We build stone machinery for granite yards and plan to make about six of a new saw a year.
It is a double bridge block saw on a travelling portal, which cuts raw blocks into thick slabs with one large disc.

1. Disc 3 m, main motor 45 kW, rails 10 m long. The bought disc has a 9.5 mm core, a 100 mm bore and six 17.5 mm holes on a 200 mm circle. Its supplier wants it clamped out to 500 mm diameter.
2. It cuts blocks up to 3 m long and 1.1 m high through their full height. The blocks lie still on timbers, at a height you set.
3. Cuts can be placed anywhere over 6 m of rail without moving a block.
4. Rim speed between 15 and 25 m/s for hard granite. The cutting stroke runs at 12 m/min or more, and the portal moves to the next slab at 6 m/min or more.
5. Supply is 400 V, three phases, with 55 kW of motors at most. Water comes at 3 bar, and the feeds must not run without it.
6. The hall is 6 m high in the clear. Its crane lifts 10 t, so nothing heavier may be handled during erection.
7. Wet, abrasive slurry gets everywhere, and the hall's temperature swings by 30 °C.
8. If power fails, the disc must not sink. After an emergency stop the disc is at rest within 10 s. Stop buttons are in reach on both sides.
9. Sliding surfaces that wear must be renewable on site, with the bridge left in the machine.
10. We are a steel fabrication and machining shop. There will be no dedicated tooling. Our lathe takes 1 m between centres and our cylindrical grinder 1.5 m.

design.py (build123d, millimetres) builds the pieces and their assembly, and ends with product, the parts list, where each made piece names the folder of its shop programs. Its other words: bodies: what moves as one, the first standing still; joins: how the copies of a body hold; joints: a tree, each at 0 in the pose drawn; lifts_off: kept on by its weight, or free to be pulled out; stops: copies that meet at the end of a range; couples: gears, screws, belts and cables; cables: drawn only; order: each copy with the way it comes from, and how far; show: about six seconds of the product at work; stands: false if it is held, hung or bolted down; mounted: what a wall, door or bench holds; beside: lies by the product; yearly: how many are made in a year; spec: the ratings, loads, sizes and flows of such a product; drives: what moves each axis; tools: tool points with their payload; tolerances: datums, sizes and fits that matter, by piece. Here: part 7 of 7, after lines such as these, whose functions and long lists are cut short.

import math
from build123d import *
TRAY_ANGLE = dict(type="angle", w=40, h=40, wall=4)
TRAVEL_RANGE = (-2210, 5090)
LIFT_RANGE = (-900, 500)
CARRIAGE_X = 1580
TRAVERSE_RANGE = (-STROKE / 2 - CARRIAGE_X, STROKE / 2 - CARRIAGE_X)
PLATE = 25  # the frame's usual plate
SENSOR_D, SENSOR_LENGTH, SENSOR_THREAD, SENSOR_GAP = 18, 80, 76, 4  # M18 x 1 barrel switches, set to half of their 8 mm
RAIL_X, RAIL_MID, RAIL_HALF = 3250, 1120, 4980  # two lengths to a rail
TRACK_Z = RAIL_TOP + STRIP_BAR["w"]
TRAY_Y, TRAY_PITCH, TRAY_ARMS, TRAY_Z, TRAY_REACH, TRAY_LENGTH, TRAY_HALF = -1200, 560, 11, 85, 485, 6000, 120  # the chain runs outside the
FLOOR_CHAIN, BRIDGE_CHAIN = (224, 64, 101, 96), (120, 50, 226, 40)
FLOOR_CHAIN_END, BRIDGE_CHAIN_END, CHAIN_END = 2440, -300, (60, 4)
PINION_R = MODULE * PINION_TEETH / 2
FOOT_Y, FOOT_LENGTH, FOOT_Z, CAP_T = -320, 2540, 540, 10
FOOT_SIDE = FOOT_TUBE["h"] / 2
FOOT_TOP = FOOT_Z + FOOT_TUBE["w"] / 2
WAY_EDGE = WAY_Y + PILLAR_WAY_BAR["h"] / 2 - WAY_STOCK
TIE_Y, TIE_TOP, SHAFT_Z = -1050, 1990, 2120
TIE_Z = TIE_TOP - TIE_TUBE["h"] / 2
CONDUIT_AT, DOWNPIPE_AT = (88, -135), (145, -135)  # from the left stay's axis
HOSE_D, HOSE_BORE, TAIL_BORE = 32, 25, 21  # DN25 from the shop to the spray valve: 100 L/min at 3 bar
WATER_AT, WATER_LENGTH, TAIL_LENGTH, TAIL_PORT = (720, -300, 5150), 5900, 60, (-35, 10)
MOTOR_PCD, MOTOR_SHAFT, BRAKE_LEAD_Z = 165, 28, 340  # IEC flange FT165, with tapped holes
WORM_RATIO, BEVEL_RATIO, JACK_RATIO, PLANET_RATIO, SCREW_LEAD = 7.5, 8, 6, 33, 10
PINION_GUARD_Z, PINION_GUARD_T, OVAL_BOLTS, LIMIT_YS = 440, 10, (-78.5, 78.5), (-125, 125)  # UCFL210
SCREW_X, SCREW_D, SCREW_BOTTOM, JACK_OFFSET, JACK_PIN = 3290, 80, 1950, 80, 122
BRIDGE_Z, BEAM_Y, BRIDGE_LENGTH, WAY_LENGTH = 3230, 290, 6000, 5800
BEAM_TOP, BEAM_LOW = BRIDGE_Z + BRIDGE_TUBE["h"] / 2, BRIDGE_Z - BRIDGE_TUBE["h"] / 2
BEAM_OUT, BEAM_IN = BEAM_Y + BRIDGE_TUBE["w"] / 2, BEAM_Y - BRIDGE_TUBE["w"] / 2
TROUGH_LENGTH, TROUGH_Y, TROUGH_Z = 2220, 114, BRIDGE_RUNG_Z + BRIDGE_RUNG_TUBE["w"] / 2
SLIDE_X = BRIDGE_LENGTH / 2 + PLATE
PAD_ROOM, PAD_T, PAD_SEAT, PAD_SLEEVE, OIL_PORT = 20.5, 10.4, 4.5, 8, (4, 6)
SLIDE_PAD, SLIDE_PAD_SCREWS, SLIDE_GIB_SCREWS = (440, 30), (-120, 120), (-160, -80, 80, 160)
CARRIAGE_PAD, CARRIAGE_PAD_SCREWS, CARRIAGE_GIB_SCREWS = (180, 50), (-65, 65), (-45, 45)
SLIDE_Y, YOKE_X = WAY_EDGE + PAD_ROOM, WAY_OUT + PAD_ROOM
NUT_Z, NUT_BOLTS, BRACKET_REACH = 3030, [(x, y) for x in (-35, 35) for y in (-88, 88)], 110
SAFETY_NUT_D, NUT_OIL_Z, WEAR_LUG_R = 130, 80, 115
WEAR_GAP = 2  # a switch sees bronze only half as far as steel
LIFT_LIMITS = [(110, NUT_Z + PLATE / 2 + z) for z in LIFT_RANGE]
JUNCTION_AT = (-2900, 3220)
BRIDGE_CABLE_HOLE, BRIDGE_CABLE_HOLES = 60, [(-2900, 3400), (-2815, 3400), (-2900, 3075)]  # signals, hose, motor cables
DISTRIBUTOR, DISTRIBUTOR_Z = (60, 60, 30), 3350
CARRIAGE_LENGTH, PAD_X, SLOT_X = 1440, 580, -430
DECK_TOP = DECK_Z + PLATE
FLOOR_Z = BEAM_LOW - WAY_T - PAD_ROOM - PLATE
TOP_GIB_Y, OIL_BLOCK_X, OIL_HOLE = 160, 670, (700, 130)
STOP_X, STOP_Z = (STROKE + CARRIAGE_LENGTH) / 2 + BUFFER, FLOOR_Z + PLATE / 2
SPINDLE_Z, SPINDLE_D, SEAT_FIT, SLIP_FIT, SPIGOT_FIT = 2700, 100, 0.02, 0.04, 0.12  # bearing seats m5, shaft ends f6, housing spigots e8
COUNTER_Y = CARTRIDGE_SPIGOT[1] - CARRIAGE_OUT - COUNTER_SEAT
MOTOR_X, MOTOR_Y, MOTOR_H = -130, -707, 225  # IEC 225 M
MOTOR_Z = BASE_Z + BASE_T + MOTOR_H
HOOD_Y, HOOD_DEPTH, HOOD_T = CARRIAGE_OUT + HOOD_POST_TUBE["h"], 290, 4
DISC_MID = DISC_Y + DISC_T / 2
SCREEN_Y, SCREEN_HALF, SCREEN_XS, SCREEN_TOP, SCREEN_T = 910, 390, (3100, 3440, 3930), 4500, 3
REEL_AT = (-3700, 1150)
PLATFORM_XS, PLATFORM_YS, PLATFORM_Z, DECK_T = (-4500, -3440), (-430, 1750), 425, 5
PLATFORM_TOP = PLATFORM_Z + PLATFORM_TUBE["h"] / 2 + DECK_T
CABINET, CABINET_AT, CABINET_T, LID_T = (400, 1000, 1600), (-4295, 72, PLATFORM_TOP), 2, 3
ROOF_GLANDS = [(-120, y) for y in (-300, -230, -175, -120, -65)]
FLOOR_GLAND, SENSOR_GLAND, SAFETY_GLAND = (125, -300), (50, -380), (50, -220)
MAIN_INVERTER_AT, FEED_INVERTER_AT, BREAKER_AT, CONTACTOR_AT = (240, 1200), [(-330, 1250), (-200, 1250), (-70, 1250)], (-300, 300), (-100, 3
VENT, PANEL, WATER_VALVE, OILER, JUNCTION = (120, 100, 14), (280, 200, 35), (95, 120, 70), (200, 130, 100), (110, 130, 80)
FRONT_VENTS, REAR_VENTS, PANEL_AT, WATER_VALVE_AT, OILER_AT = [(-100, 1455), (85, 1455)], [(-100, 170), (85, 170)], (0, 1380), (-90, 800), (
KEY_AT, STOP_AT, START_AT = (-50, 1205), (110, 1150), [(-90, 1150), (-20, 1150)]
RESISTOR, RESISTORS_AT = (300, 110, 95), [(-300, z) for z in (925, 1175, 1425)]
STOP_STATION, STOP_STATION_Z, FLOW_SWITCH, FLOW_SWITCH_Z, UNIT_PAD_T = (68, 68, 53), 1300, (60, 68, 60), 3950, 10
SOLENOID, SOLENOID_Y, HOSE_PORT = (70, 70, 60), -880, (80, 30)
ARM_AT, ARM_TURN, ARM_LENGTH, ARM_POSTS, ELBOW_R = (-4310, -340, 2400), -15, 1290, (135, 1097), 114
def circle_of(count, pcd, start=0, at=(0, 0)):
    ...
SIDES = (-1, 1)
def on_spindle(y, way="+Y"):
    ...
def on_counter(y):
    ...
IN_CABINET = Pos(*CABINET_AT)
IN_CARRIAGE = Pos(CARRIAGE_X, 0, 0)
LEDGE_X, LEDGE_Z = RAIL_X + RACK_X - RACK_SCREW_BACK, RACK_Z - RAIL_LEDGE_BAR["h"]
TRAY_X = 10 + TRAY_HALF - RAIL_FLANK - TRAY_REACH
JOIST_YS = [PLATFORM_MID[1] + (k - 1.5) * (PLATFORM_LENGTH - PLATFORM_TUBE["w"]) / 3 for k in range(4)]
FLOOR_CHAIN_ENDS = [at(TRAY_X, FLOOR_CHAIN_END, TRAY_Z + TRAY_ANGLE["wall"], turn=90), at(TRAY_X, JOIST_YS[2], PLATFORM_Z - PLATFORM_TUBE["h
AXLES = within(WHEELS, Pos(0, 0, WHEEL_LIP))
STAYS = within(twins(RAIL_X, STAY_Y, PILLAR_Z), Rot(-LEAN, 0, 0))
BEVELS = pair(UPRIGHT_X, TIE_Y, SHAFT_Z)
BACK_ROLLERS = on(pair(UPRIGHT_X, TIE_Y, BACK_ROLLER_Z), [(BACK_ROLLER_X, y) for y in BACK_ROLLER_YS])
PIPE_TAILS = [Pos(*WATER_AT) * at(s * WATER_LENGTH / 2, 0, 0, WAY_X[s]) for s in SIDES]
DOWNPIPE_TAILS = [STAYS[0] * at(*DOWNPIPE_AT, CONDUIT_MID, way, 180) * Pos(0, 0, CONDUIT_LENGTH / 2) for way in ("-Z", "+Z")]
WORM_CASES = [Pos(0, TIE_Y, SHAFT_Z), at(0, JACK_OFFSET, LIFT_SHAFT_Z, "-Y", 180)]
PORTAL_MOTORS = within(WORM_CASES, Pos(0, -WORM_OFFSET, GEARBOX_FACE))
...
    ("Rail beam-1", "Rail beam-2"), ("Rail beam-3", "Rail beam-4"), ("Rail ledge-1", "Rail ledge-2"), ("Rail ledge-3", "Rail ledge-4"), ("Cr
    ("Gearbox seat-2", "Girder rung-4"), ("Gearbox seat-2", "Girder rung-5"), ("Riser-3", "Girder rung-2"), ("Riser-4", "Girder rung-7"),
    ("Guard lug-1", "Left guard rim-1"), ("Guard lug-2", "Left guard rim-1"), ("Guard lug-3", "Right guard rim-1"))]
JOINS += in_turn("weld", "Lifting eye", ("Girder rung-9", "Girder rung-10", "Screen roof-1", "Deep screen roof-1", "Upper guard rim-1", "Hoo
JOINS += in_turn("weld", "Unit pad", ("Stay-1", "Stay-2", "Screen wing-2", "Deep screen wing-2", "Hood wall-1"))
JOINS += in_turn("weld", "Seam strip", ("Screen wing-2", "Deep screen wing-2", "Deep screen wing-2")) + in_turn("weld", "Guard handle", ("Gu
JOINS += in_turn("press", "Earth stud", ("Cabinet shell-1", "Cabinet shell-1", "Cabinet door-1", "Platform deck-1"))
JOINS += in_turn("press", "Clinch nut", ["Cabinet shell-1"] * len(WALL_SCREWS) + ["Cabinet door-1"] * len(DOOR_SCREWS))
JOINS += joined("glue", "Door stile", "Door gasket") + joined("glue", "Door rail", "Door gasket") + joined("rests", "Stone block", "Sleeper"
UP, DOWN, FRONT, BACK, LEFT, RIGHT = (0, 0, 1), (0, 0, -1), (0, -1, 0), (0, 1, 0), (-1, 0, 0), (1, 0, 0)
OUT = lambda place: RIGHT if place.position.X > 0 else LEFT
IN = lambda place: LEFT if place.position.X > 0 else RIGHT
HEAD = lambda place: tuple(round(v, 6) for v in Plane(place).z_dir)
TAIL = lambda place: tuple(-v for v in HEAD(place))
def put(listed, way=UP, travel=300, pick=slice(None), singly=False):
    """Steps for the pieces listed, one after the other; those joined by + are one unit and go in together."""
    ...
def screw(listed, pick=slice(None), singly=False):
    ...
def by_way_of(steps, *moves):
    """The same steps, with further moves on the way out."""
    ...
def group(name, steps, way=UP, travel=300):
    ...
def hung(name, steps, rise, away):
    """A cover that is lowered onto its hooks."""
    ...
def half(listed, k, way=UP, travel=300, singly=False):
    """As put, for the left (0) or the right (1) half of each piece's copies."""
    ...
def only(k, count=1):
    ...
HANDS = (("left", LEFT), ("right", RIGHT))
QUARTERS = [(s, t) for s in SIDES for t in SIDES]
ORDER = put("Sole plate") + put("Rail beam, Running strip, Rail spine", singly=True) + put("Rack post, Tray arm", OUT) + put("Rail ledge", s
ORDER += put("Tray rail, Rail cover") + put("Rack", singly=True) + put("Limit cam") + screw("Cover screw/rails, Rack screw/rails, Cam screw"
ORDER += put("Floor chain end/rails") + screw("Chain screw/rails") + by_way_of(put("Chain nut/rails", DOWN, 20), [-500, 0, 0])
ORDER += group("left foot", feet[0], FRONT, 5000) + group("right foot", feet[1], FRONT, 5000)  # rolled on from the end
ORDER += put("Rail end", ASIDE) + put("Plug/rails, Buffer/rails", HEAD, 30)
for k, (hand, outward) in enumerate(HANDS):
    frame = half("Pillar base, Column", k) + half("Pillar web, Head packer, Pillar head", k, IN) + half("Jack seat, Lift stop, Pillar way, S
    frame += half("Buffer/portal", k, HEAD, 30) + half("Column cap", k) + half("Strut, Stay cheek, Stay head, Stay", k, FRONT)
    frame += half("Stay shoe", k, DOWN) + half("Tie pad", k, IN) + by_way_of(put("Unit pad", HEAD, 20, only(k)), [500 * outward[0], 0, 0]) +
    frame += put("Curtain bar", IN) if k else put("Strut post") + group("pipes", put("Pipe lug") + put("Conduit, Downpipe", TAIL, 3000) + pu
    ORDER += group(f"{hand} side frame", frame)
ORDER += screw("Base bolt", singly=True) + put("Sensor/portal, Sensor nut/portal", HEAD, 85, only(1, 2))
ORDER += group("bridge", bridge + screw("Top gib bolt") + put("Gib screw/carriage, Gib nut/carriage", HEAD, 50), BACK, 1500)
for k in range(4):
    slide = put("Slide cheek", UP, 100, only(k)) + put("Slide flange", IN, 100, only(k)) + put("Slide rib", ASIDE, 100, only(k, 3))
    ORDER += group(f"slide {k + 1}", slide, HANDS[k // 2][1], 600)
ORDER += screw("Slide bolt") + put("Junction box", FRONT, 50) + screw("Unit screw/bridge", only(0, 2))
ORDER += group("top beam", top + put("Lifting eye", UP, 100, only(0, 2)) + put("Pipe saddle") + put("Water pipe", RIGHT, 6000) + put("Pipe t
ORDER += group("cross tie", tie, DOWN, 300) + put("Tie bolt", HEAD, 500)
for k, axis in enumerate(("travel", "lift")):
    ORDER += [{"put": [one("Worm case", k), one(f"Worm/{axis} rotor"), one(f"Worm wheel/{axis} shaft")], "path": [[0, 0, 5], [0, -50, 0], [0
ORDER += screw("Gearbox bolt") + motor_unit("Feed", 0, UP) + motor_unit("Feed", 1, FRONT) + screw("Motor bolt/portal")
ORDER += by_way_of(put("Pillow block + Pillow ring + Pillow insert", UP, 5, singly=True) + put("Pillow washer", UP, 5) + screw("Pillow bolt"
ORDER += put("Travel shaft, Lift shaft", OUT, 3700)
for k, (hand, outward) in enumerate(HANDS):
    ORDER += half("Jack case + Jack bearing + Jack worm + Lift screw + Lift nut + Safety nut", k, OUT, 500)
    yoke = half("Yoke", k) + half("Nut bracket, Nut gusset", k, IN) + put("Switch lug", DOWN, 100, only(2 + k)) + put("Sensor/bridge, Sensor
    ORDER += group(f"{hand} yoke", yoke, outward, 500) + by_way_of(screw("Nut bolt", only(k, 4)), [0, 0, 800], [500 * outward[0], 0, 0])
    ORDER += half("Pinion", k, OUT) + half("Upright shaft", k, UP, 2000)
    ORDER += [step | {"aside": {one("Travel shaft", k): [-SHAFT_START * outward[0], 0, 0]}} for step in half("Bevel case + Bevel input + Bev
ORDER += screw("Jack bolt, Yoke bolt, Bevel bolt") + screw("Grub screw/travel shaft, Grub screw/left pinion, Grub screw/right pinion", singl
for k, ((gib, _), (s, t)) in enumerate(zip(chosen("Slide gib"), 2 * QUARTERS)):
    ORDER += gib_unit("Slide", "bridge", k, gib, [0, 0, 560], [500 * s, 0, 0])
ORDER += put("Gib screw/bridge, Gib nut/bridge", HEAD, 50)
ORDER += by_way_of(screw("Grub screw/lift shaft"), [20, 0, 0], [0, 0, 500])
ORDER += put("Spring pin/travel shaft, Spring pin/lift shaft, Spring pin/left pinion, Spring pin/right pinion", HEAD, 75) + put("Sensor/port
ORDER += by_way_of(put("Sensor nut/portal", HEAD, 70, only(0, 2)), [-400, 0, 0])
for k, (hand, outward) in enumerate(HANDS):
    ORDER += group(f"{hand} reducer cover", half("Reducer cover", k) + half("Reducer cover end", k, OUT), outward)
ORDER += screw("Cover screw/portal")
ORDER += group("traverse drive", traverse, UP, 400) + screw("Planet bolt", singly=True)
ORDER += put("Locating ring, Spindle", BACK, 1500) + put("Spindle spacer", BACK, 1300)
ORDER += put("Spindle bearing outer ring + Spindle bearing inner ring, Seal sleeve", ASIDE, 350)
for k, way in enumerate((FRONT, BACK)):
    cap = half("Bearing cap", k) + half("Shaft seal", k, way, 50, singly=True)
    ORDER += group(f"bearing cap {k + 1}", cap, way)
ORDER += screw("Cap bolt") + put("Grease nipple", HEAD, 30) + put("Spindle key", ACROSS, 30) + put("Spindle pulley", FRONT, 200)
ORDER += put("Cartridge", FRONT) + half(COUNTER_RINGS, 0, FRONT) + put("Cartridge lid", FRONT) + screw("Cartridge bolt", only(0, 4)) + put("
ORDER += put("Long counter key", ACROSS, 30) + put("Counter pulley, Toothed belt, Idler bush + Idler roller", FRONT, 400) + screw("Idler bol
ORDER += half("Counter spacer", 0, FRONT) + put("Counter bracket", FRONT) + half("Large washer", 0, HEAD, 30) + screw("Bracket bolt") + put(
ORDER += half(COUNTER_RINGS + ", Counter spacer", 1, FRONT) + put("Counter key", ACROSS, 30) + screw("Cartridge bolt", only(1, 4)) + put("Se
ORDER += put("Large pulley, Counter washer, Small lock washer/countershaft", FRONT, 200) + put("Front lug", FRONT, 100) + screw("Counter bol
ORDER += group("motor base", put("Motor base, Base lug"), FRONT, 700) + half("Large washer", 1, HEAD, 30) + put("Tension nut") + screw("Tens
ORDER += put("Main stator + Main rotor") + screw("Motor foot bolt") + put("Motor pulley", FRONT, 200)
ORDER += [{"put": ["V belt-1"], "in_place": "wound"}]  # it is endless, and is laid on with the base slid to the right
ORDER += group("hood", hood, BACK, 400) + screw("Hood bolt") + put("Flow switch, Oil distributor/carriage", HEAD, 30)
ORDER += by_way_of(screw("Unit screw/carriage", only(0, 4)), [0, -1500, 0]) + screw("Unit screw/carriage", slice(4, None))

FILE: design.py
ORDER += put("Fixed flange", BACK, 400) + half("Disc flange", 0, BACK) + put("Disc", BACK) + half("Disc flange", 1, BACK)
ORDER += put("Small lock washer/spindle", HEAD, 30) + screw("Disc bolt") + put("Spindle washer, Big lock washer", HEAD, 80) + screw("Spindle bolt")
ORDER += hung("hood cover", put("Hood cover") + put("Cover rib", FRONT) + put("Lifting eye/carriage", HEAD, 50, slice(1, None)), 13, 300) + screw("Hood cover bolt")
ORDER += group("spray fork", put("Manifold") + put("Spray pipe", DOWN, 50) + put("Sealing ring, Plug/carriage, Spray valve", HEAD, 30), UP, 600) + screw("Manifold bolt")
guard = put("Guard face, Upper guard rim, Left guard rim, Right guard rim, Guard lug", BACK) + put("Guard handle", HEAD, 50) + put("Lifting eye/carriage", HEAD, 50, only(0))
ORDER += hung("belt guard", guard, 9, -450) + screw("Guard bolt")

platform = put("Platform deck") + put("Earth stud", TAIL, 20, only(3)) + put("Platform beam, Platform joist", DOWN) + put("Platform lug", RIGHT) + put("Handrail") + put("Knee rail", BACK)
platform += put("Chain pad, Floor chain end/portal", DOWN) + screw("Chain screw/portal")
ORDER += group("platform", platform, LEFT) + screw("Platform bolt")
for k, (hand, outward) in enumerate(HANDS):
    kind = "Deep screen" if k else "Screen"
    screen = half("Screen back", k) + put(f"{kind} floor, {kind} wing, {kind} chute", IN, 1300) + put(f"{kind} roof") + ([] if k else put("Hose hook", BACK))
    screen += put("Seam strip", BACK, 50, slice(k, 1 + 2 * k)) + put("Lifting eye, Unit pad", HEAD, 50, only(2 + k))
    ORDER += group(f"{hand} screen", screen, outward, 900)
ORDER += screw("Screen bolt, Hanger bolt") + put("Pillar shield", OUT) + put("Skirt, Curtain, Skirt clamp, Curtain clamp", IN, 20) + screw("Shield bolt, Skirt bolt")
for k, s in enumerate(SIDES):
    ORDER += by_way_of(put("Stop station + Station button", HEAD, 50, only(k)) + screw("Station screw", only(k, 2)), [-1000 * s, 0, 0])
ORDER += put("Stop station + Station button", HEAD, 50, slice(2, None), singly=True) + put("Solenoid valve", HEAD, 50) + screw("Station screw", slice(4, None))
cabinet = put("Cabinet floor, Cabinet shell, Cabinet roof, Cabinet post") + put("Backplate boss, Cabinet sill", LEFT, 450)
cabinet += put("Clinch nut", HEAD, 20, slice(len(WALL_SCREWS))) + put("Earth stud", TAIL, 20, only(0, 2))
cabinet += put("Backplate", LEFT, 450) + screw("Backplate bolt") + put("Main inverter, Feed inverter, Main breaker, Contactor, DIN rail", LEFT, 450)
cabinet += screw("Unit screw/portal, DIN rail screw") + put(", ".join(DIN_UNITS), LEFT, 450)
cabinet += put("Operator panel, Water switch, Oiler + Oiler tank, Key switch, Stop button, Start button, Big gland, Small gland, Big gland nut, Small gland nut", HEAD, 50)
ORDER += group("cabinet", cabinet + put(", ".join(CONTACTS), TAIL, 30)) + by_way_of(screw("Cabinet bolt"), [0, 0, 30], [-600, 0, 0]) + put("Cabinet nut", DOWN, 150)
ORDER += put("Earth lug, Earth nut", HEAD, 20, only(0, 2)) + put("Earth lug, Earth nut", HEAD, 20, only(3))
door = put("Cabinet door") + put("Door stile, Door rail", RIGHT, 50) + put("Door lock", HEAD, 50) + put("Lock tongue", TAIL, 50) + put("Earth stud", TAIL, 20, only(2)) + put("Earth lug, Earth nut", HEAD, 20, only(2))
door += put("Clinch nut", HEAD, 20, slice(len(WALL_SCREWS), None))
ORDER += [{"group": "door", "steps": door}, {"put": ["@door"], "path": [[0, -40, 0], [-300, 0, 0]]}] + put("Hinge pin + Hinge socket", FRONT, 50) + put("Cable arm, Arm elbow", FRONT, 100)
ORDER += [{"put": ["Door gasket-1"], "in_place": "threaded"}]
ORDER += put("Vent, Arm bush, Braking resistor", HEAD, 50) + put("Door fan, Door outlet, Main handle", HEAD, 130) + screw("Panel screw")
ORDER += put("Laser foot, Laser leg, Laser table, Line laser") + screw("Unit screw/rails") + put("Sleeper, Stone block", BACK, 3000)

# ---------------------------------------------------------------- cables and hoses
BLACK, PALE, HOSE = "black rubber", "#c9ccd0 rubber", "#d9a441 rubber"
POWER_D, CORE_D, HYBRID_D, LEAD_D = 28, 12.5, 16, 5


def cable(d, finish, *legs, bend=3.2):
    """Straight runs with round corners of so many diameters, or of a point's fourth number; a leg is a body and its corner points."""
    points = [(body, Vector(*tuple(p)[:3]), (*p, bend * d)[3]) for body, *spots in legs for p in spots]
    ways = [(b[1] - a[1]).normalized() for a, b in zip(points, points[1:])]
    through = [(*points[0][:2], ways[0])]
    for (body, corner, radius), before, after in zip(points[1:], ways, ways[1:]):
        reach = radius * math.tan(math.radians(before.get_angle(after)) / 2)
        through += [(body, corner - before * reach, before), (body, corner + after * reach, after)] if reach > 0.5 else [(body, corner, after)]
    through.append((*points[-1][:2], ways[-1]))
    return {"d": d, "finish": finish, "through": [[body, [round(v, 1) for v in p], [round(v, 4) for v in way]] for body, p, way in through]}


def seen(place, *points):
    return [(place * Pos(*p)).position for p in points]


def wire(d, *points):
    return cable(d, BLACK if d > 6 else "#2f5fb0 rubber", ("portal", *seen(IN_CABINET, *points)))


def through_roof(gland):
    return seen(IN_CABINET, (*ROOF_GLANDS[gland], 1000 if gland else 800), (*ROOF_GLANDS[gland], CABINET[2] + 70))


def through_arm(y, z, start=-140):
    """Through the arm and its elbow, at that offset from their axis."""
    x = ARM_LENGTH + ELBOW_R + z
    arc = [(ARM_LENGTH + (ELBOW_R + z) * math.tan(math.pi / 8), y, z), (x, y, (ELBOW_R + z) * math.tan(math.pi / 8) - ELBOW_R)]
    return seen(ARM, (start, y, z), *arc, (x, y, LOOP_Z - ARM_AT[2]))


def in_floor_chain(x, out=0):
    """The legs from the chain's fixed end to its moving one, so far outside its middle line."""
    r, z = FLOOR_CHAIN[2] + out, TRAY_Z + TRAY_ANGLE["wall"] + FLOOR_CHAIN[1] / 2 - out
    return ("rails", (x, FLOOR_CHAIN_END, z), (x, -100 - r, z, r - 1)), ("portal", (x, -100 - r, z + 2 * r, r - 1), (x, JOIST_YS[2], z + 2 * r))


def in_bridge_chain(y, out=0):
    r, z = BRIDGE_CHAIN[2] + out, CHAIN_Z - out
    return ("bridge", (BRIDGE_CHAIN_END, y, z), (1440 + r, y, z, r - 1)), ("carriage", (1440 + r, y, z + 2 * r, r - 1), (CARRIAGE_X + BRIDGE_CHAIN_END, y, z + 2 * r))


def from_shop(d, offset, gland, *inside):
    """Along the tray, through the floor chain and up through a gland of the cabinet."""
    x, turn, z = TRAY_X + offset, 1100 + offset, FLOOR_CHAIN_ENDS[1].position.Z - FLOOR_CHAIN[1] / 2 - PLATFORM_TOP
    return cable(d, BLACK, ("rails", (x, TRAY_Y + TRAY_LENGTH, TRAY_Z + d / 2), (x, FLOOR_CHAIN_END + 300, TRAY_Z + d / 2)), *in_floor_chain(x),
                 ("portal", *seen(IN_CABINET, (x - CABINET_AT[0], turn, z), (gland[0], turn, z), (*gland, z), *inside)))


def to_carriage(x, y, z):
    """From a hole in the front beam along the trough and through the chain, to under the slot in the carriage's deck."""
    return ("bridge", (x, y, z), (-2500, y, 3075), (-2260, y, CHAIN_Z)), *in_bridge_chain(y), ("carriage", (CARRIAGE_X + SLOT_X, y, CHAIN_Z + 2 * BRIDGE_CHAIN[2]))


def to_cabinet(k, gland, end):
    """A lead from the left foot's flank, over the rack on the platform's front face, and up through a gland."""
    (x, y), face, over, under = circle_of(4, 9, 45, gland)[k % 4], PLATFORM_YS[0] - 3, PLATFORM_Z - 20 + 6 * k, -112 - 6 * k
    across = [(x, face - CABINET_AT[1], over - PLATFORM_TOP), (x, face - CABINET_AT[1], under), (x, y, under), (x, y, 700), (*end[:2], 700), end]
    return [(FLANK_X, -470, over), (FLANK_X, face, over)] + seen(IN_CABINET, *across)


def over_tie(k):
    """Up the right stay, along the back of the cross tie and down the left one."""
    y, z = 40 + 8 * k, TIE_Z - 20 - 8 * k
    halves = [seen(stay, (-54 * s, y, 450), (-54 * s, y, 1050)) + [(s * 3100, TIE_Y + 66, z - 120), (s * 3100, TIE_Y + 66, z)] for stay, s in zip(STAYS, SIDES)]
    return halves[1] + halves[0][::-1]


def round_pillar(s, t, y, z):
    """Over the bridge's end and into the gap between a column and its slide."""
    return [(s * OIL_X, y, z), (s * (SLIDE_X + 10), y, z), (s * (SLIDE_X + 10), t * OIL_Y, z)]


def oil_port(pad, size):
    return seen(pad, (0, size[1] / 2 + 20, OIL_PORT[1]), (0, size[1] / 2, OIL_PORT[1]))


def to_junction(k):
    x, z = circle_of(4, 20, 45, BRIDGE_CABLE_HOLES[0])[k]
    return [(x, -150, z), (x, -410 - 10 * k, z), (x, -410 - 10 * k, BOX_TOP)]


LOOP_Z, FLANK_X, CHAIN_Z = 1620, -RAIL_X - FOOT_SIDE - 8, TROUGH_Z + 3 + BRIDGE_CHAIN[1] / 2
BOX_Y, BOX_LOW, BOX_TOP = -BEAM_OUT - 62, JUNCTION_AT[1] - JUNCTION[1] / 2, JUNCTION_AT[1] + JUNCTION[1] / 2
_, (HOSE_X, HOSE_Z), (POWER_X, POWER_Z) = BRIDGE_CABLE_HOLES
OIL_X, OIL_Y, OIL_Z, OIL_TOP, ON_DECK, ON_YOKE = BRIDGE_LENGTH / 2 - 18, WAY_EDGE + 6, BEAM_TOP + 10, DISTRIBUTOR_Z + DISTRIBUTOR[1] / 2, DECK_TOP + 4, YOKE_X - 8
SWITCH_LEAD = [(0, 0, PLATE / 2 + SENSOR_GAP + SENSOR_LENGTH), (0, 0, 3110 - STOP_Z)]
HOSE_END, UNIT_IN, UNIT_OUT = (0, 0, TAIL_LENGTH), (-HOSE_PORT[0], 0, HOSE_PORT[1]), (HOSE_PORT[0], 0, HOSE_PORT[1])
CABLES = [
    # supply, W1, in four single cores; and W6 from the gate switch and light barrier of the shop's fence
    *[from_shop(CORE_D, 30 * k - 60, spot, (*spot, 217.5)) for k, spot in enumerate(circle_of(4, 19, 45, FLOOR_GLAND))],
    from_shop(7, 60, circle_of(4, 9, 45, SAFETY_GLAND)[2], (*circle_of(4, 9, 45, SAFETY_GLAND)[2], 720), (95, -8, 720), (95, -8, 750)),
    # main motor, W2, in one length
    cable(POWER_D, BLACK, ("portal", *seen(IN_CABINET, (-50, 160, 925), (-50, 160, 800)), *through_roof(0), *through_arm(0, -20)),
          ("bridge", (POWER_X - 10, -490, LOOP_Z), (POWER_X - 10, -490, POWER_Z)), *to_carriage(POWER_X - 10, 102, POWER_Z),
          ("carriage", *seen(IN_CARRIAGE, (SLOT_X, 102, 3950), (SLOT_X, -500, 3950), (SLOT_X, -500, MOTOR_Z + 288), (MOTOR_X - 120, -500, MOTOR_Z + 288)))),
    # traverse motor, W3, in one length
    cable(HYBRID_D, BLACK, ("portal", *seen(IN_CABINET, (30, -350, 1125), (30, -350, 1000)), *through_roof(1), *through_arm(-24, 10)),
          ("bridge", (POWER_X + 16, -490, LOOP_Z), (POWER_X + 16, -490, POWER_Z)), *to_carriage(POWER_X + 16, 75, POWER_Z),
          ("carriage", *seen(IN_CARRIAGE, (SLOT_X, 75, 3765)), *seen(TRAVERSE_MOTOR, (120, -200, 237), (120, -50, 237)))),
    # signals from the bridge's junction box, W7
    cable(10, BLACK, ("portal", *seen(IN_CABINET, (110, -160, 855), (110, -160, 1000)), *through_roof(4), *through_arm(24, -12)), ("bridge", (-2858, BOX_Y, LOOP_Z), (-2858, BOX_Y, BOX_LOW))),
    # lift motor, W4
    cable(HYBRID_D, BLACK, ("portal", *seen(IN_CABINET, (30, -180, 1125), (30, -180, 1000)), *through_roof(2), *through_arm(0, 24), *seen(STAYS[0], (*CONDUIT_AT, 900), (*CONDUIT_AT, 4120)),
                            (-2990, -390, 4720), (-2750, -300, 4659), (-115, -300, 4659), (-115, -300, 4865))),
    # travel motor, W5
    cable(HYBRID_D, PALE, ("portal", *seen(IN_CABINET, (30, -50, 1125), (30, -50, 1000)), *through_roof(3), *through_arm(24, 10), (-2800, -980, LOOP_Z), (-2700, -980, TIE_Z), (140, -980, TIE_Z),
                           (140, -980, 2200), (120, -1240, 2320), (230, -1240, 2420), (160, -1240, 2512), (50, -1240, 2512))),
    # traverse limits, standstill switch and flow switch
    cable(LEAD_D, BLACK, ("bridge", *seen(STROKE_SWITCHES[0], *SWITCH_LEAD), (-2880, -150, 3140), *to_junction(2))),
    cable(LEAD_D, BLACK, ("bridge", *seen(STROKE_SWITCHES[1], *SWITCH_LEAD), (2250, 40, TROUGH_Z + 3), (-2250, 40, TROUGH_Z + 3), (-2500, 40, 3110), (-2865, -150, 3140), *to_junction(3))),
    cable(LEAD_D, BLACK, ("carriage", *seen(STANDSTILL_SWITCH, (0, 0, SENSOR_LENGTH), (0, 0, 273)),
                          *seen(IN_CARRIAGE, (280, -464, 3500), (280, -464, 3624), (590, -464, 3624), (590, -440, 3645), (590, -400, ON_DECK), (590, 230, ON_DECK), (-830, 230, ON_DECK)),
                          *seen(TRAVERSE_MOTOR, (294, 0, 237), (150, 0, 237)))),
    cable(LEAD_D, BLACK, ("carriage", *seen(FLOW_MONITOR, (0, 20, 72), (0, 90, 72)), *seen(IN_CARRIAGE, (-90, 400, ON_DECK), (-850, 240, ON_DECK)), *seen(TRAVERSE_MOTOR, (304, 20, 237), (150, 20, 237)))),
    # water: shop hose, solenoid valve, top pipe, downpipe, flow switch, spray valve; and the wash-down hose on its hook
    cable(HOSE_D, HOSE, ("rails", (4200, 1140, HOSE_D / 2), (4200, 2400, HOSE_D / 2)),
          ("portal", (3900, 2400, HOSE_D / 2), (3900, SOLENOID_Y - 260, HOSE_D / 2), *seen(SOLENOID_VALVE, (-260, -500, HOSE_PORT[1]), (-260, 0, HOSE_PORT[1]), UNIT_IN))),
    cable(HOSE_D, HOSE, ("portal", *seen(SOLENOID_VALVE, UNIT_OUT, (260, 0, HOSE_PORT[1])), (3890, -400, 720), (3880, -400, 2370), (3845, *WATER_AT[1:]), *seen(PIPE_TAILS[1], HOSE_END))),
    cable(HOSE_D, HOSE, ("portal", *seen(PIPE_TAILS[0], HOSE_END), (-2500, *WATER_AT[1:]), (-2850, -440, 5060), *seen(DOWNPIPE_TAILS[1], (0, 0, 200), HOSE_END))),
    cable(HOSE_D, BLACK, ("portal", *seen(DOWNPIPE_TAILS[0], HOSE_END, (0, 0, 450))), ("bridge", (HOSE_X, -520, 1475), (HOSE_X, -520, HOSE_Z)), *to_carriage(HOSE_X, 148, HOSE_Z),
          ("carriage", *seen(IN_CARRIAGE, (SLOT_X, 148, 3740)), *seen(FLOW_MONITOR, (3740 - FLOW_SWITCH_Z, 0, HOSE_PORT[1]), UNIT_IN))),
    cable(HOSE_D, BLACK, ("carriage", *seen(FLOW_MONITOR, UNIT_OUT), *seen(MANIFOLD, (0, HOOD_Y - UNIT_PAD_T - HOSE_PORT[1] - DISC_MID, 80), (0, -70, 80)))),

    cable(18, BLACK, ("portal", *[(REEL_AT[0] + x, SCREEN_Y + SCREEN_HALF + 22 + 2.8 * k, REEL_AT[1] - 180 + z) for k, (x, z) in enumerate(circle_of(8, 420, -67.5) * 3)]), bend=10),
]
CABLES += [cable(8, "black plastic", *run(middle + s * (chain[0] / 2 - 4), t * (chain[1] / 2 - 4)))
           for run, middle, chain in ((in_floor_chain, TRAY_X, FLOOR_CHAIN), (in_bridge_chain, TROUGH_Y, BRIDGE_CHAIN)) for s, t in QUARTERS]
# from the downpipe's gauge port to the water pressure switch
CABLES += [cable(6, BLACK, ("portal", *seen(IN_CABINET, (50, -535, 760), (185, -535, 760), (185, -505, 860), (185, -505, 1640), (-120, -470, 1640)), *through_arm(-24, -10, -75)[:-1],
                            *seen(ARM, (ARM_LENGTH + ELBOW_R - 10, -24, -600)), (-3040, -1180, 1780), *seen(DOWNPIPE_TAILS[0], (-60, -90, 60), (0, -90, TAIL_PORT[1]), (0, *TAIL_PORT))))]
# oil: the main line runs from the pump through the four metering blocks
CABLES += [cable(6, BLACK, ("portal", *seen(IN_CABINET, (65, -550, 610), (165, -550, 610), (165, -505, 700), (165, -505, 1625), (-100, -480, 1625)), *through_arm(-22, -21, -55)),
                 ("bridge", (-2975, BOX_Y, LOOP_Z), (-2975, BOX_Y, 2880), (-OIL_X, -20, 2880), (-OIL_X, -20, DISTRIBUTOR_Z - DISTRIBUTOR[1] / 2)))]
CABLES += [
    cable(6, BLACK, ("bridge", *[(s * OIL_X, y, z) for s in SIDES for y, z in ((30, DISTRIBUTOR_Z), (BEAM_IN - 4, DISTRIBUTOR_Z), (BEAM_IN - 4, 3300))[::-s]])),
    cable(6, BLACK, ("bridge", (-OIL_X, 20, OIL_TOP - DISTRIBUTOR[1]), (-OIL_X, 20, 3200)), *to_carriage(-OIL_X, 126, 3200),
          ("carriage", *seen(IN_CARRIAGE, (SLOT_X, 126, 3660), (-650, 126, ON_DECK), (-650, -400, ON_DECK), (-650, -468, 3665), (-650, -468, OIL_TOP)))),
    cable(6, BLACK, ("carriage", *seen(IN_CARRIAGE, *[(s * x, y, z) for s in SIDES for x, y, z in ((690, -468, OIL_TOP), (690, -468, 3665), (642, -400, ON_DECK), (642, 200, ON_DECK))[::-s]])))]
# from the blocks to the eight slide pads, the two lift nuts and the twelve carriage pads
for k, (pad, (s, t)) in enumerate(zip(SLIDE_PADS, 2 * QUARTERS)):
    port, y, z = oil_port(pad, SLIDE_PAD), t * (24 - 10 * (k // 4)), OIL_Z + 5 * (k // 4)
    above = [(port[0].X, t * OIL_Y, z)] if k < 4 else [(s * ON_YOKE, t * OIL_Y, z), (s * ON_YOKE, port[0].Y, z)]
    CABLES += [cable(4, PALE, ("bridge", (s * OIL_X, y, OIL_TOP), *round_pillar(s, t, y, z), *above, *port))]
for k, s in enumerate(SIDES):
    x, z = s * ON_YOKE, OIL_Z + 10
    CABLES += [cable(4, PALE, ("bridge", (s * OIL_X, 0, OIL_TOP), *round_pillar(s, s, 0, z), (x, s * OIL_Y, z), (x, 0, z), (x, 0, NUT_Z + NUT_OIL_Z), (s * (SCREW_X + 60), 0, NUT_Z + NUT_OIL_Z)))]
    # the wear switch's lead goes round the other column
    lead = seen(WEAR_SWITCHES[k], (0, 0, SAFETY_NUT_D / 2 + WEAR_GAP + SENSOR_LENGTH), (0, 0, 170))
    CABLES += [cable(LEAD_D, BLACK, ("bridge", *lead, (x, -170 * s, lead[1].Z), (x, -170 * s, z), (x, -s * OIL_Y, z), *round_pillar(s, -s, 4 - BEAM_IN, z)[::-1],
                                     (-2940 + 80 * k, 4 - BEAM_IN, 3490), *to_junction(1 - k)))]
for k, (pad, (s, t)) in enumerate(zip(CARRIAGE_PADS, 3 * QUARTERS)):
    n = 2 * (k // 4) + (t > 0)
    x, y, z, low = s * 726, -455 - 4 * n, OIL_TOP - 5 - 10 * n, FLOOR_Z + PLATE + 3 + 4 * (k // 8)
    hole = (s * OIL_HOLE[0], OIL_HOLE[1] + 2.5 * t)
    if k < 4:
        route = [(x, y, 3660), (s * (662 + 3 * t), -400, ON_DECK), (s * (662 + 3 * t), 100, ON_DECK), (*hole, ON_DECK + 10), (*hole, pad.position.Z - OIL_PORT[1])]
    else:
        route = [(x, y, low), (x, -380, low)] + [(s * 470, -380, low), (s * 470, 380, low)] * (t > 0)
    CABLES += [cable(4, PALE, ("carriage", *seen(IN_CARRIAGE, (s * (OIL_BLOCK_X + DISTRIBUTOR[0] / 2), y, z), (x, y, z), *route), *oil_port(pad, CARRIAGE_PAD)))]
# the stop stations in one two-channel chain, and the solenoid valve's lead
OVER_FOOT = [[(-RAIL_X + 54, -1270 + 8 * k, FOOT_TOP + 4), (FLANK_X, -1270 + 8 * k, FOOT_TOP + 4), (FLANK_X, -470, 640 + 8 * k)] for k in range(2)]
CABLES += [cable(LEAD_D, BLACK, ("portal", *seen(STATIONS[2 + k], (20 * s, 34, 25), (20 * s, 600, 25)), (s * 3095, 1333, FOOT_TOP - 5), (s * 3095, -1250, FOOT_TOP - 5), (s * 3095, -1250, FOOT_TOP + 40),
                                 *seen(STATIONS[k], (20 * s, 520, 0), (20 * s, 100, 25), (20 * s, 34, 25)))) for k, s in enumerate(SIDES)]
CABLES += [
    cable(LEAD_D, BLACK, ("portal", *seen(STATIONS[1], (-34, 0, 25), (-80, 0, 25)), *over_tie(0)[1:-1], *seen(STATIONS[0], (80, 0, 25), (34, 0, 25)))),
    cable(LEAD_D, BLACK, ("portal", *seen(STATIONS[0], (20, 34, 25), (20, 100, 25)), *OVER_FOOT[0], *to_cabinet(4, SAFETY_GLAND, (110, 5, 750)))),
    cable(LEAD_D, BLACK, ("portal", *seen(SOLENOID_VALVE, (0, 20, 90), (0, 70, 90), (-380, 70, 5)), *over_tie(1), *OVER_FOOT[1], *to_cabinet(5, SAFETY_GLAND, (130, -280, 745))))]
# travel and lift limits
CABLES += [cable(LEAD_D, BLACK, ("portal", (-LEDGE_X, TIE_Y + y, PINION_GUARD_Z + 4), (-LEDGE_X, TIE_Y + y, 530 + 8 * k), (FLANK_X, TIE_Y + y + 30, 530 + 8 * k), (FLANK_X, -470, 530 + 8 * k),
                                 *to_cabinet(k, SENSOR_GLAND, (130, 10 * k - 335, 745))))
           for k, y in enumerate(LIMIT_YS)]
CABLES += [cable(LEAD_D, BLACK, ("portal", (-3095, y, z), (-3070, y, z), (-3070, y - 40 * k, z - 60), (-3070, y - 40 * k, FOOT_TOP + 3 * k), (-3070, -520, FOOT_TOP + 3 * k), (FLANK_X, -520, FOOT_TOP + 3 * k),
                                 *to_cabinet(k, SENSOR_GLAND, (130, 10 * k - 335, 745))))
           for k, (y, z) in enumerate(LIFT_LIMITS, 2)]
# from each feed motor's terminal box to its brake and its encoder
CABLES += [cable(6, PALE, (body, *seen(motor, *lead))) for body, motor in zip(("portal", "portal", "carriage"), PORTAL_MOTORS + [TRAVERSE_MOTOR])
           for lead in ([(112, 0, 284), (112, 0, BRAKE_LEAD_Z), (80, 0, BRAKE_LEAD_Z)], [(125, 0, 284), (125, 0, 380), (106, 0, 420), (106, 0, 545), (30, 0, 545)])]
# inside the cabinet
CABLES += [
    wire(20, (130, -300, 382.5), (130, -300, 460), (130, -100, 460), (130, -100, 380)),  # breaker to contactor
    wire(20, (70, -80, 220), (70, -80, 140), (70, 300, 140), (70, 300, 925)),  # contactor to main inverter
    wire(9, (140, -135, 220), (140, -135, 170), (140, -205, 170), (140, -205, 515)),  # contactor to feed breakers
    *[wire(9, (140, start, 605), (140, start, 660), (60, y, 660), (60, y, 1125)) for start, (y, _) in zip((-310, -250, -190), FEED_INVERTER_AT)],
    wire(6, (155, -335, 382.5), (155, -335, 515)),  # breaker to the control circuit's breaker
    wire(6, (150, -135, 605), (150, -135, 670), (150, -20, 670), (150, -20, 622.5)),  # on to the power supply
    wire(6, (140, 20, 622.5), (140, 20, 750)),  # 24 V to the safety relay
    wire(6, (120, 0, 622.5), (120, 0, 700), (120, -90, 700), (120, -90, 745)),  # 24 V to the PLC
    wire(6, (150, 40, 560), (150, 100, 560)),  # 24 V to the terminal strip
    wire(6, (140, -100, 855), (140, -100, 890), (140, 150, 890), (140, 150, 840)),  # PLC to brake relays
    wire(6, (120, 120, 840), (120, 120, 875), (120, -40, 875), (120, -40, 1125)),  # brake cores to the motor cables
    wire(6, (100, 40, 750), (100, 40, 700), (100, 70, 650), (100, 70, 300), (100, -40, 300)),  # safety relay to the contactor's coil
    *[wire(6, (150, y, 855), (150, y, 1125)) for y, _ in FEED_INVERTER_AT],  # bus from the PLC
    *[wire(LEAD_D, (132, 10 * k - 8, 850), (132, 10 * k - 8, 1040 + 15 * k), (132, y + 15, 1040 + 15 * k), (132, y + 15, 1125))
      for k, (y, _) in enumerate(FEED_INVERTER_AT)],  # safety relay, instant: safe torque off of each feed inverter
    wire(LEAD_D, (140, 75, 800), (140, 102.5, 800)),  # safety relay, instant: the 24 V of the brake relays' coils
    wire(LEAD_D, (155, 45, 850), (155, 45, 980), (155, 100, 980)),  # safety relay, instant: quick stop of the main inverter
    wire(LEAD_D, (155, 60, 850), (155, 60, 950), (155, 100, 950)),  # safety relay, delayed: its safe torque off
    wire(LEAD_D, (140, -15, 800), (140, -60, 800)),  # safety relay to the PLC: state and reset
    *[wire(9, (CABINET[0] / 2, y, z), (188, y + 12 * k + 20, z + 30), (188, y + 12 * k + 20, 1575), (150 - 15 * k, 150, 1575), (150 - 15 * k, 150, 1475))
      for k, (y, z) in enumerate(RESISTORS_AT[::-1])],  # brake chopper to the three resistors, in parallel
    wire(6, (125, -150, 515), (125, -150, 490), (-60, -150, 490), (-100, -450, 490), (-170, -420, 490), (-170, 55, 490)),  # to the door's fan, by way of the hinge
    wire(6, (100, -20, 1200), (100, 100, 1200)),
    wire(LEAD_D, (STOP_AT[0], 450, STOP_AT[1]), (STOP_AT[0], 410, STOP_AT[1]), (STOP_AT[0], 410, 905), (STOP_AT[0], 30, 905), (STOP_AT[0], 30, 850)),
    *[wire(LEAD_D, (x, y, z), (x, 410, z), (x, 410, 680 + 8 * k), (112, -130 - 15 * k, 680 + 8 * k), (112, -130 - 15 * k, 745)) for k, (y, (x, z)) in enumerate(zip((450, 450, 500), START_AT + [PANEL_AT]))],
    *[wire(LEAD_D, (x, y, z), (x, -420, z), (x, -420, 900 + 8 * k), (115, 20 * k - 300, 900 + 8 * k), (115, 20 * k - 300, 855)) for k, (y, (x, z)) in enumerate(zip((-450, -500, -500), (KEY_AT, WATER_VALVE_AT, OILER_AT)))],
    *[wire(LEAD_D, (x, 460, z), (x, 420, z), (x, 420, 460), (150, 330 - 60 * k, 460), (150, 330 - 60 * k, 525)) for k, (x, z) in enumerate(REAR_VENTS)],
    *[wire(LEAD_D, (x, -460, z), (x, -435, z), (x, -435, 1520), (140, 75 + 10 * k, 1520), (140, 75 + 10 * k, 660), (140, 130 + 30 * k, 640), (140, 130 + 30 * k, 595)) for k, (x, z) in enumerate(FRONT_VENTS)],
]
# earth: from the terminal strip, which earths the back plate by its rail, to the shell and to the door; from the shell to the platform
LUG_ENDS = [seen(lug, (75, 0, 4), (24, 0, 4)) for lug in EARTH_LUGS]
CABLES += [cable(7, "#9fc03a rubber", ("portal", *points)) for points in (
    seen(IN_CABINET, (145, 215, 525), (145, 215, 330), (145, 470, 330)) + LUG_ENDS[0],
    seen(IN_CABINET, (145, 185, 525), (145, 185, 50), (-100, 0, 50), (-100, -450, 50), (-160, -400, 60)) + LUG_ENDS[2],
    LUG_ENDS[1][::-1] + LUG_ENDS[3])]

# ---------------------------------------------------------------- motion
PINION_TURN = math.degrees(1 / PINION_R)  # degrees to a millimetre


def hinge(body, carrier, place, axis):
    return {"name": body, "type": "hinge", "on": carrier, "moves": body, "at": list(place.position), "axis": list(axis)}


def geared(follows, drive, ratio, follower, driver, unit=True):
    return {"follows": follows, "drive": drive, "ratio": ratio, "between": [follower, driver], **({"unit": True} if unit else {})}


product = {
    "name": "Double bridge stone block saw on a travelling portal",
    "yearly": 6,
    "pieces": PIECES,
    "bodies": {body: [copy for listed in COPIES.values() for copy, owner, _ in listed if owner == body] for body in LAYOUT},
    "joins": JOINS,
    "tolerances": {"together": [[wall, plate] for wall in ("Carriage front", "Carriage back") for plate in ("Carriage floor", "Carriage deck")]},  # their dowel holes
    # The three slides' ranges are from buffer to buffer; the limit switches stop them a little sooner.
    "joints": [
        {"name": "travel", "type": "slide", "on": "rails", "moves": "portal", "at": [0, FOOT_Y, TRACK_Z], "axis": BACK, "range": TRAVEL_RANGE, "lifts_off": True},
        {"name": "lift", "type": "slide", "on": "portal", "moves": "bridge", "at": [0, 0, BRIDGE_Z], "axis": UP, "range": LIFT_RANGE},
        {"name": "traverse", "type": "slide", "on": "bridge", "moves": "carriage", "at": [CARRIAGE_X, 0, BRIDGE_Z], "axis": RIGHT, "range": TRAVERSE_RANGE},
        hinge("spindle", "carriage", on_spindle(0), BACK),
        hinge("countershaft", "carriage", on_counter(COUNTER_Y), BACK),
        hinge("idler", "carriage", IDLER[0], BACK),
        hinge("main rotor", "carriage", MAIN_MOTOR, BACK),
        hinge("traverse pinion", "carriage", PLANET, UP),
        hinge("traverse rotor", "carriage", TRAVERSE_MOTOR, UP),
        hinge("left screw", "portal", JACKS[0], UP),
        hinge("right screw", "portal", JACKS[1], UP),
        hinge("lift shaft", "portal", WORM_CASES[1], RIGHT),
        hinge("lift rotor", "portal", PORTAL_MOTORS[1], BACK),
        hinge("left pinion", "portal", BEVELS[0], UP),
        hinge("right pinion", "portal", BEVELS[1], UP),
        hinge("travel shaft", "portal", WORM_CASES[0], RIGHT),
        hinge("travel rotor", "portal", PORTAL_MOTORS[0], UP),
        *[hinge(f"wheel {k + 1}", "portal", place, RIGHT) for k, place in enumerate(AXLES)],
        *[hinge(f"back roller {k + 1}", "portal", place, UP) for k, place in enumerate(BACK_ROLLERS)],
    ],
    "couples": [
        {"follows": "countershaft", "drive": "spindle", "between": ["Counter pulley-1", "Spindle pulley-1"], "belt": "Toothed belt-1"},
        {"follows": "idler", "drive": "spindle", "between": ["Idler roller-1", "Spindle pulley-1"], "belt": "Toothed belt-1", "crossed": True},  # it runs on the belt's back
        {"follows": "main rotor", "drive": "countershaft", "between": ["Motor pulley-1", "Large pulley-1"], "belt": "V belt-1"},
        geared("traverse pinion", "traverse", -PINION_TURN, one("Pinion/traverse pinion"), "Bridge rack-1", unit=False),
        geared("traverse rotor", "traverse pinion", PLANET_RATIO, "Planet sun-1", "Planet carrier-1"),
        geared("left screw", "lift", -360 / SCREW_LEAD, "Lift screw-1", "Lift nut-1"),
        geared("right screw", "lift", -360 / SCREW_LEAD, "Lift screw-2", "Lift nut-2"),
        geared("lift shaft", "left screw", JACK_RATIO, "Jack worm-1", "Lift screw-1"),  # it drives the right jack too
        geared("lift rotor", "lift shaft", WORM_RATIO, one("Worm/lift rotor"), one("Worm wheel/lift shaft")),
        geared("left pinion", "travel", -PINION_TURN, one("Pinion/left pinion"), "Rack-2", unit=False),
        geared("right pinion", "travel", PINION_TURN, one("Pinion/right pinion"), "Rack-6", unit=False),
        geared("travel shaft", "left pinion", BEVEL_RATIO, "Bevel input-1", one("Bevel output/left pinion")),  # it drives the right gearbox too
        geared("travel rotor", "travel shaft", WORM_RATIO, one("Worm/travel rotor"), one("Worm wheel/travel shaft")),
        *[{"follows": f"wheel {k + 1}", "drive": "travel", "between": [wheel, strip], "friction": True}
          for k, (wheel, strip, _) in enumerate(joined("", "Wheel", "Running strip") + joined("", "Plain wheel", "Running strip"))],
        *[{"follows": f"back roller {k + 1}", "drive": "travel", "between": [roller, rack], "friction": True} for k, (roller, rack, _) in enumerate(joined("", "Back roller", "Rack"))],
    ],
    "stops": [
        {"joint": "travel", "at": TRAVEL_RANGE[0], "between": ["Cheek-1", "Buffer-1"]},
        {"joint": "travel", "at": TRAVEL_RANGE[1], "between": ["Cheek-3", "Buffer-2"]},
        {"joint": "lift", "at": LIFT_RANGE[0], "between": ["Nut bracket-1", one("Buffer/portal", 0)]},
        {"joint": "lift", "at": LIFT_RANGE[1], "between": ["Nut bracket-1", one("Buffer/portal", 1)]},
        {"joint": "traverse", "at": TRAVERSE_RANGE[0], "between": ["Carriage floor-1", one("Buffer/bridge", 0)]},
        {"joint": "traverse", "at": TRAVERSE_RANGE[1], "between": ["Carriage floor-1", one("Buffer/bridge", 1)]},
    ],
    # The 3 kW motors give 20 N m, and 30 for a minute; the travel motor is held to 20.8. Travel: x 60 x 0.8 / 0.05 m. Lift: x 45 x 0.19 x 2 pi / 0.01 m.
    # The traverse motor gives 26.7 N m, and is held to 33: x 33 x 0.92 / 0.05 m. The main motor gives 291 N m: x 11.83 x 0.94 at the disc.
    "drives": [
        {"joint": "travel", "by": ["Feed stator-1", one("Feed rotor/travel rotor")], "rated": 19000, "peak": 20000, "speed": 117, "brake": True},
        {"joint": "lift", "by": ["Feed stator-2", one("Feed rotor/lift rotor")], "rated": 107000, "peak": 160000, "speed": 5.3, "brake": True},
        {"joint": "traverse", "by": ["Traverse stator-1", "Traverse rotor-1"], "rated": 16000, "peak": 20000, "speed": 225, "brake": True},
        {"joint": "spindle", "by": ["Main stator-1", "Main rotor-1"], "rated": 3230, "peak": 4850, "speed": 748, "brake": False},
    ],
    "tools": [{"on": "Disc-1", "at": [CARRIAGE_X, DISC_MID, SPINDLE_Z], "payload_kg": 215}],
    # 400 V 3~ 125 A: shop supply, W1 (4 cores of 35) in the floor chain, main breaker with its handle on the door, line contactor, then
    #   main inverter (90 A), W2 (4 x 35), main motor (81 A);
    #   a 16 A breaker and an inverter (9.5 A) for each feed motor: W3 traverse (8.4 A), W4 lift and W5 travel (6.4 A).
    # W3 to W5 are hybrids: 4 x 2.5 for the motor, 2 x 1 from a brake relay to the brake, 4 shielded pairs from the encoder to its inverter, 6 signal cores.
    # 24 V 10 A: power supply, to the PLC, safety relay, panel, oiler, solenoid valve and, by the terminal strip, the four small fans.
    # The door's fan passes 400 m3/h through both filters, so the inverters' 1.4 kW warm the cabinet by 8 K.
    # PLC inputs: travel and lift limits (own leads through a floor gland), traverse limits and nut wear (W7), standstill and flow switch (W3),
    #   water pressure switch, key switch, start buttons. The PLC opens the water with the disc, and feeds only while it flows.
    # Any of the five stop buttons, or the fence (W6), opens the safety relay. At once it takes the feeds' torque off, lets their brakes fall in, and has
    #   the main inverter brake the disc: 60 kJ in 5 s, 24 kW at first, into 13.3 ohm that take 43 kW. After 6 s it takes that torque off too and drops the contactor.
    # The earth core of W1 ends on the terminal strip, and each motor's cable has its own. A cable's cores and plugs are not drawn
    "cables": CABLES,
    "order": ORDER,
    "show": [
        {"move": {"lift": -350, "spindle": 180}, "seconds": 0.8},
        {"move": {"traverse": -3160, "spindle": 720}, "seconds": 1.8},
        {"move": {"lift": -880, "spindle": 900}, "seconds": 0.7},
        {"move": {"traverse": 0, "spindle": 1440}, "seconds": 1.8},
        {"move": {"lift": 200, "spindle": 1710}, "seconds": 1},
        {"move": {"travel": 1500, "spindle": 1980}, "seconds": 1.2},
    ],
    "stands": False,
    "mounted": [copy for copy, _ in chosen("Sole plate")],  # levelled, grouted and held by the floor's M24 anchors
    "beside": ["Laser foot-1", "Laser leg-1", "Laser leg-2", "Laser table-1", "Line laser-1", "Unit screw-1", "Unit screw-2"],
    "spec": {"grams": 19_300_000, "volts": 400, "watts": 55000, "flows": [
        {"of": "water", "bar": 3, "bore": 15, "in": list(seen(MANIFOLD, (0, -65, 80))[0]), "out": list(seen(place, (0, 57, -502))[0])} for _, place in chosen("Spray pipe")]},
}
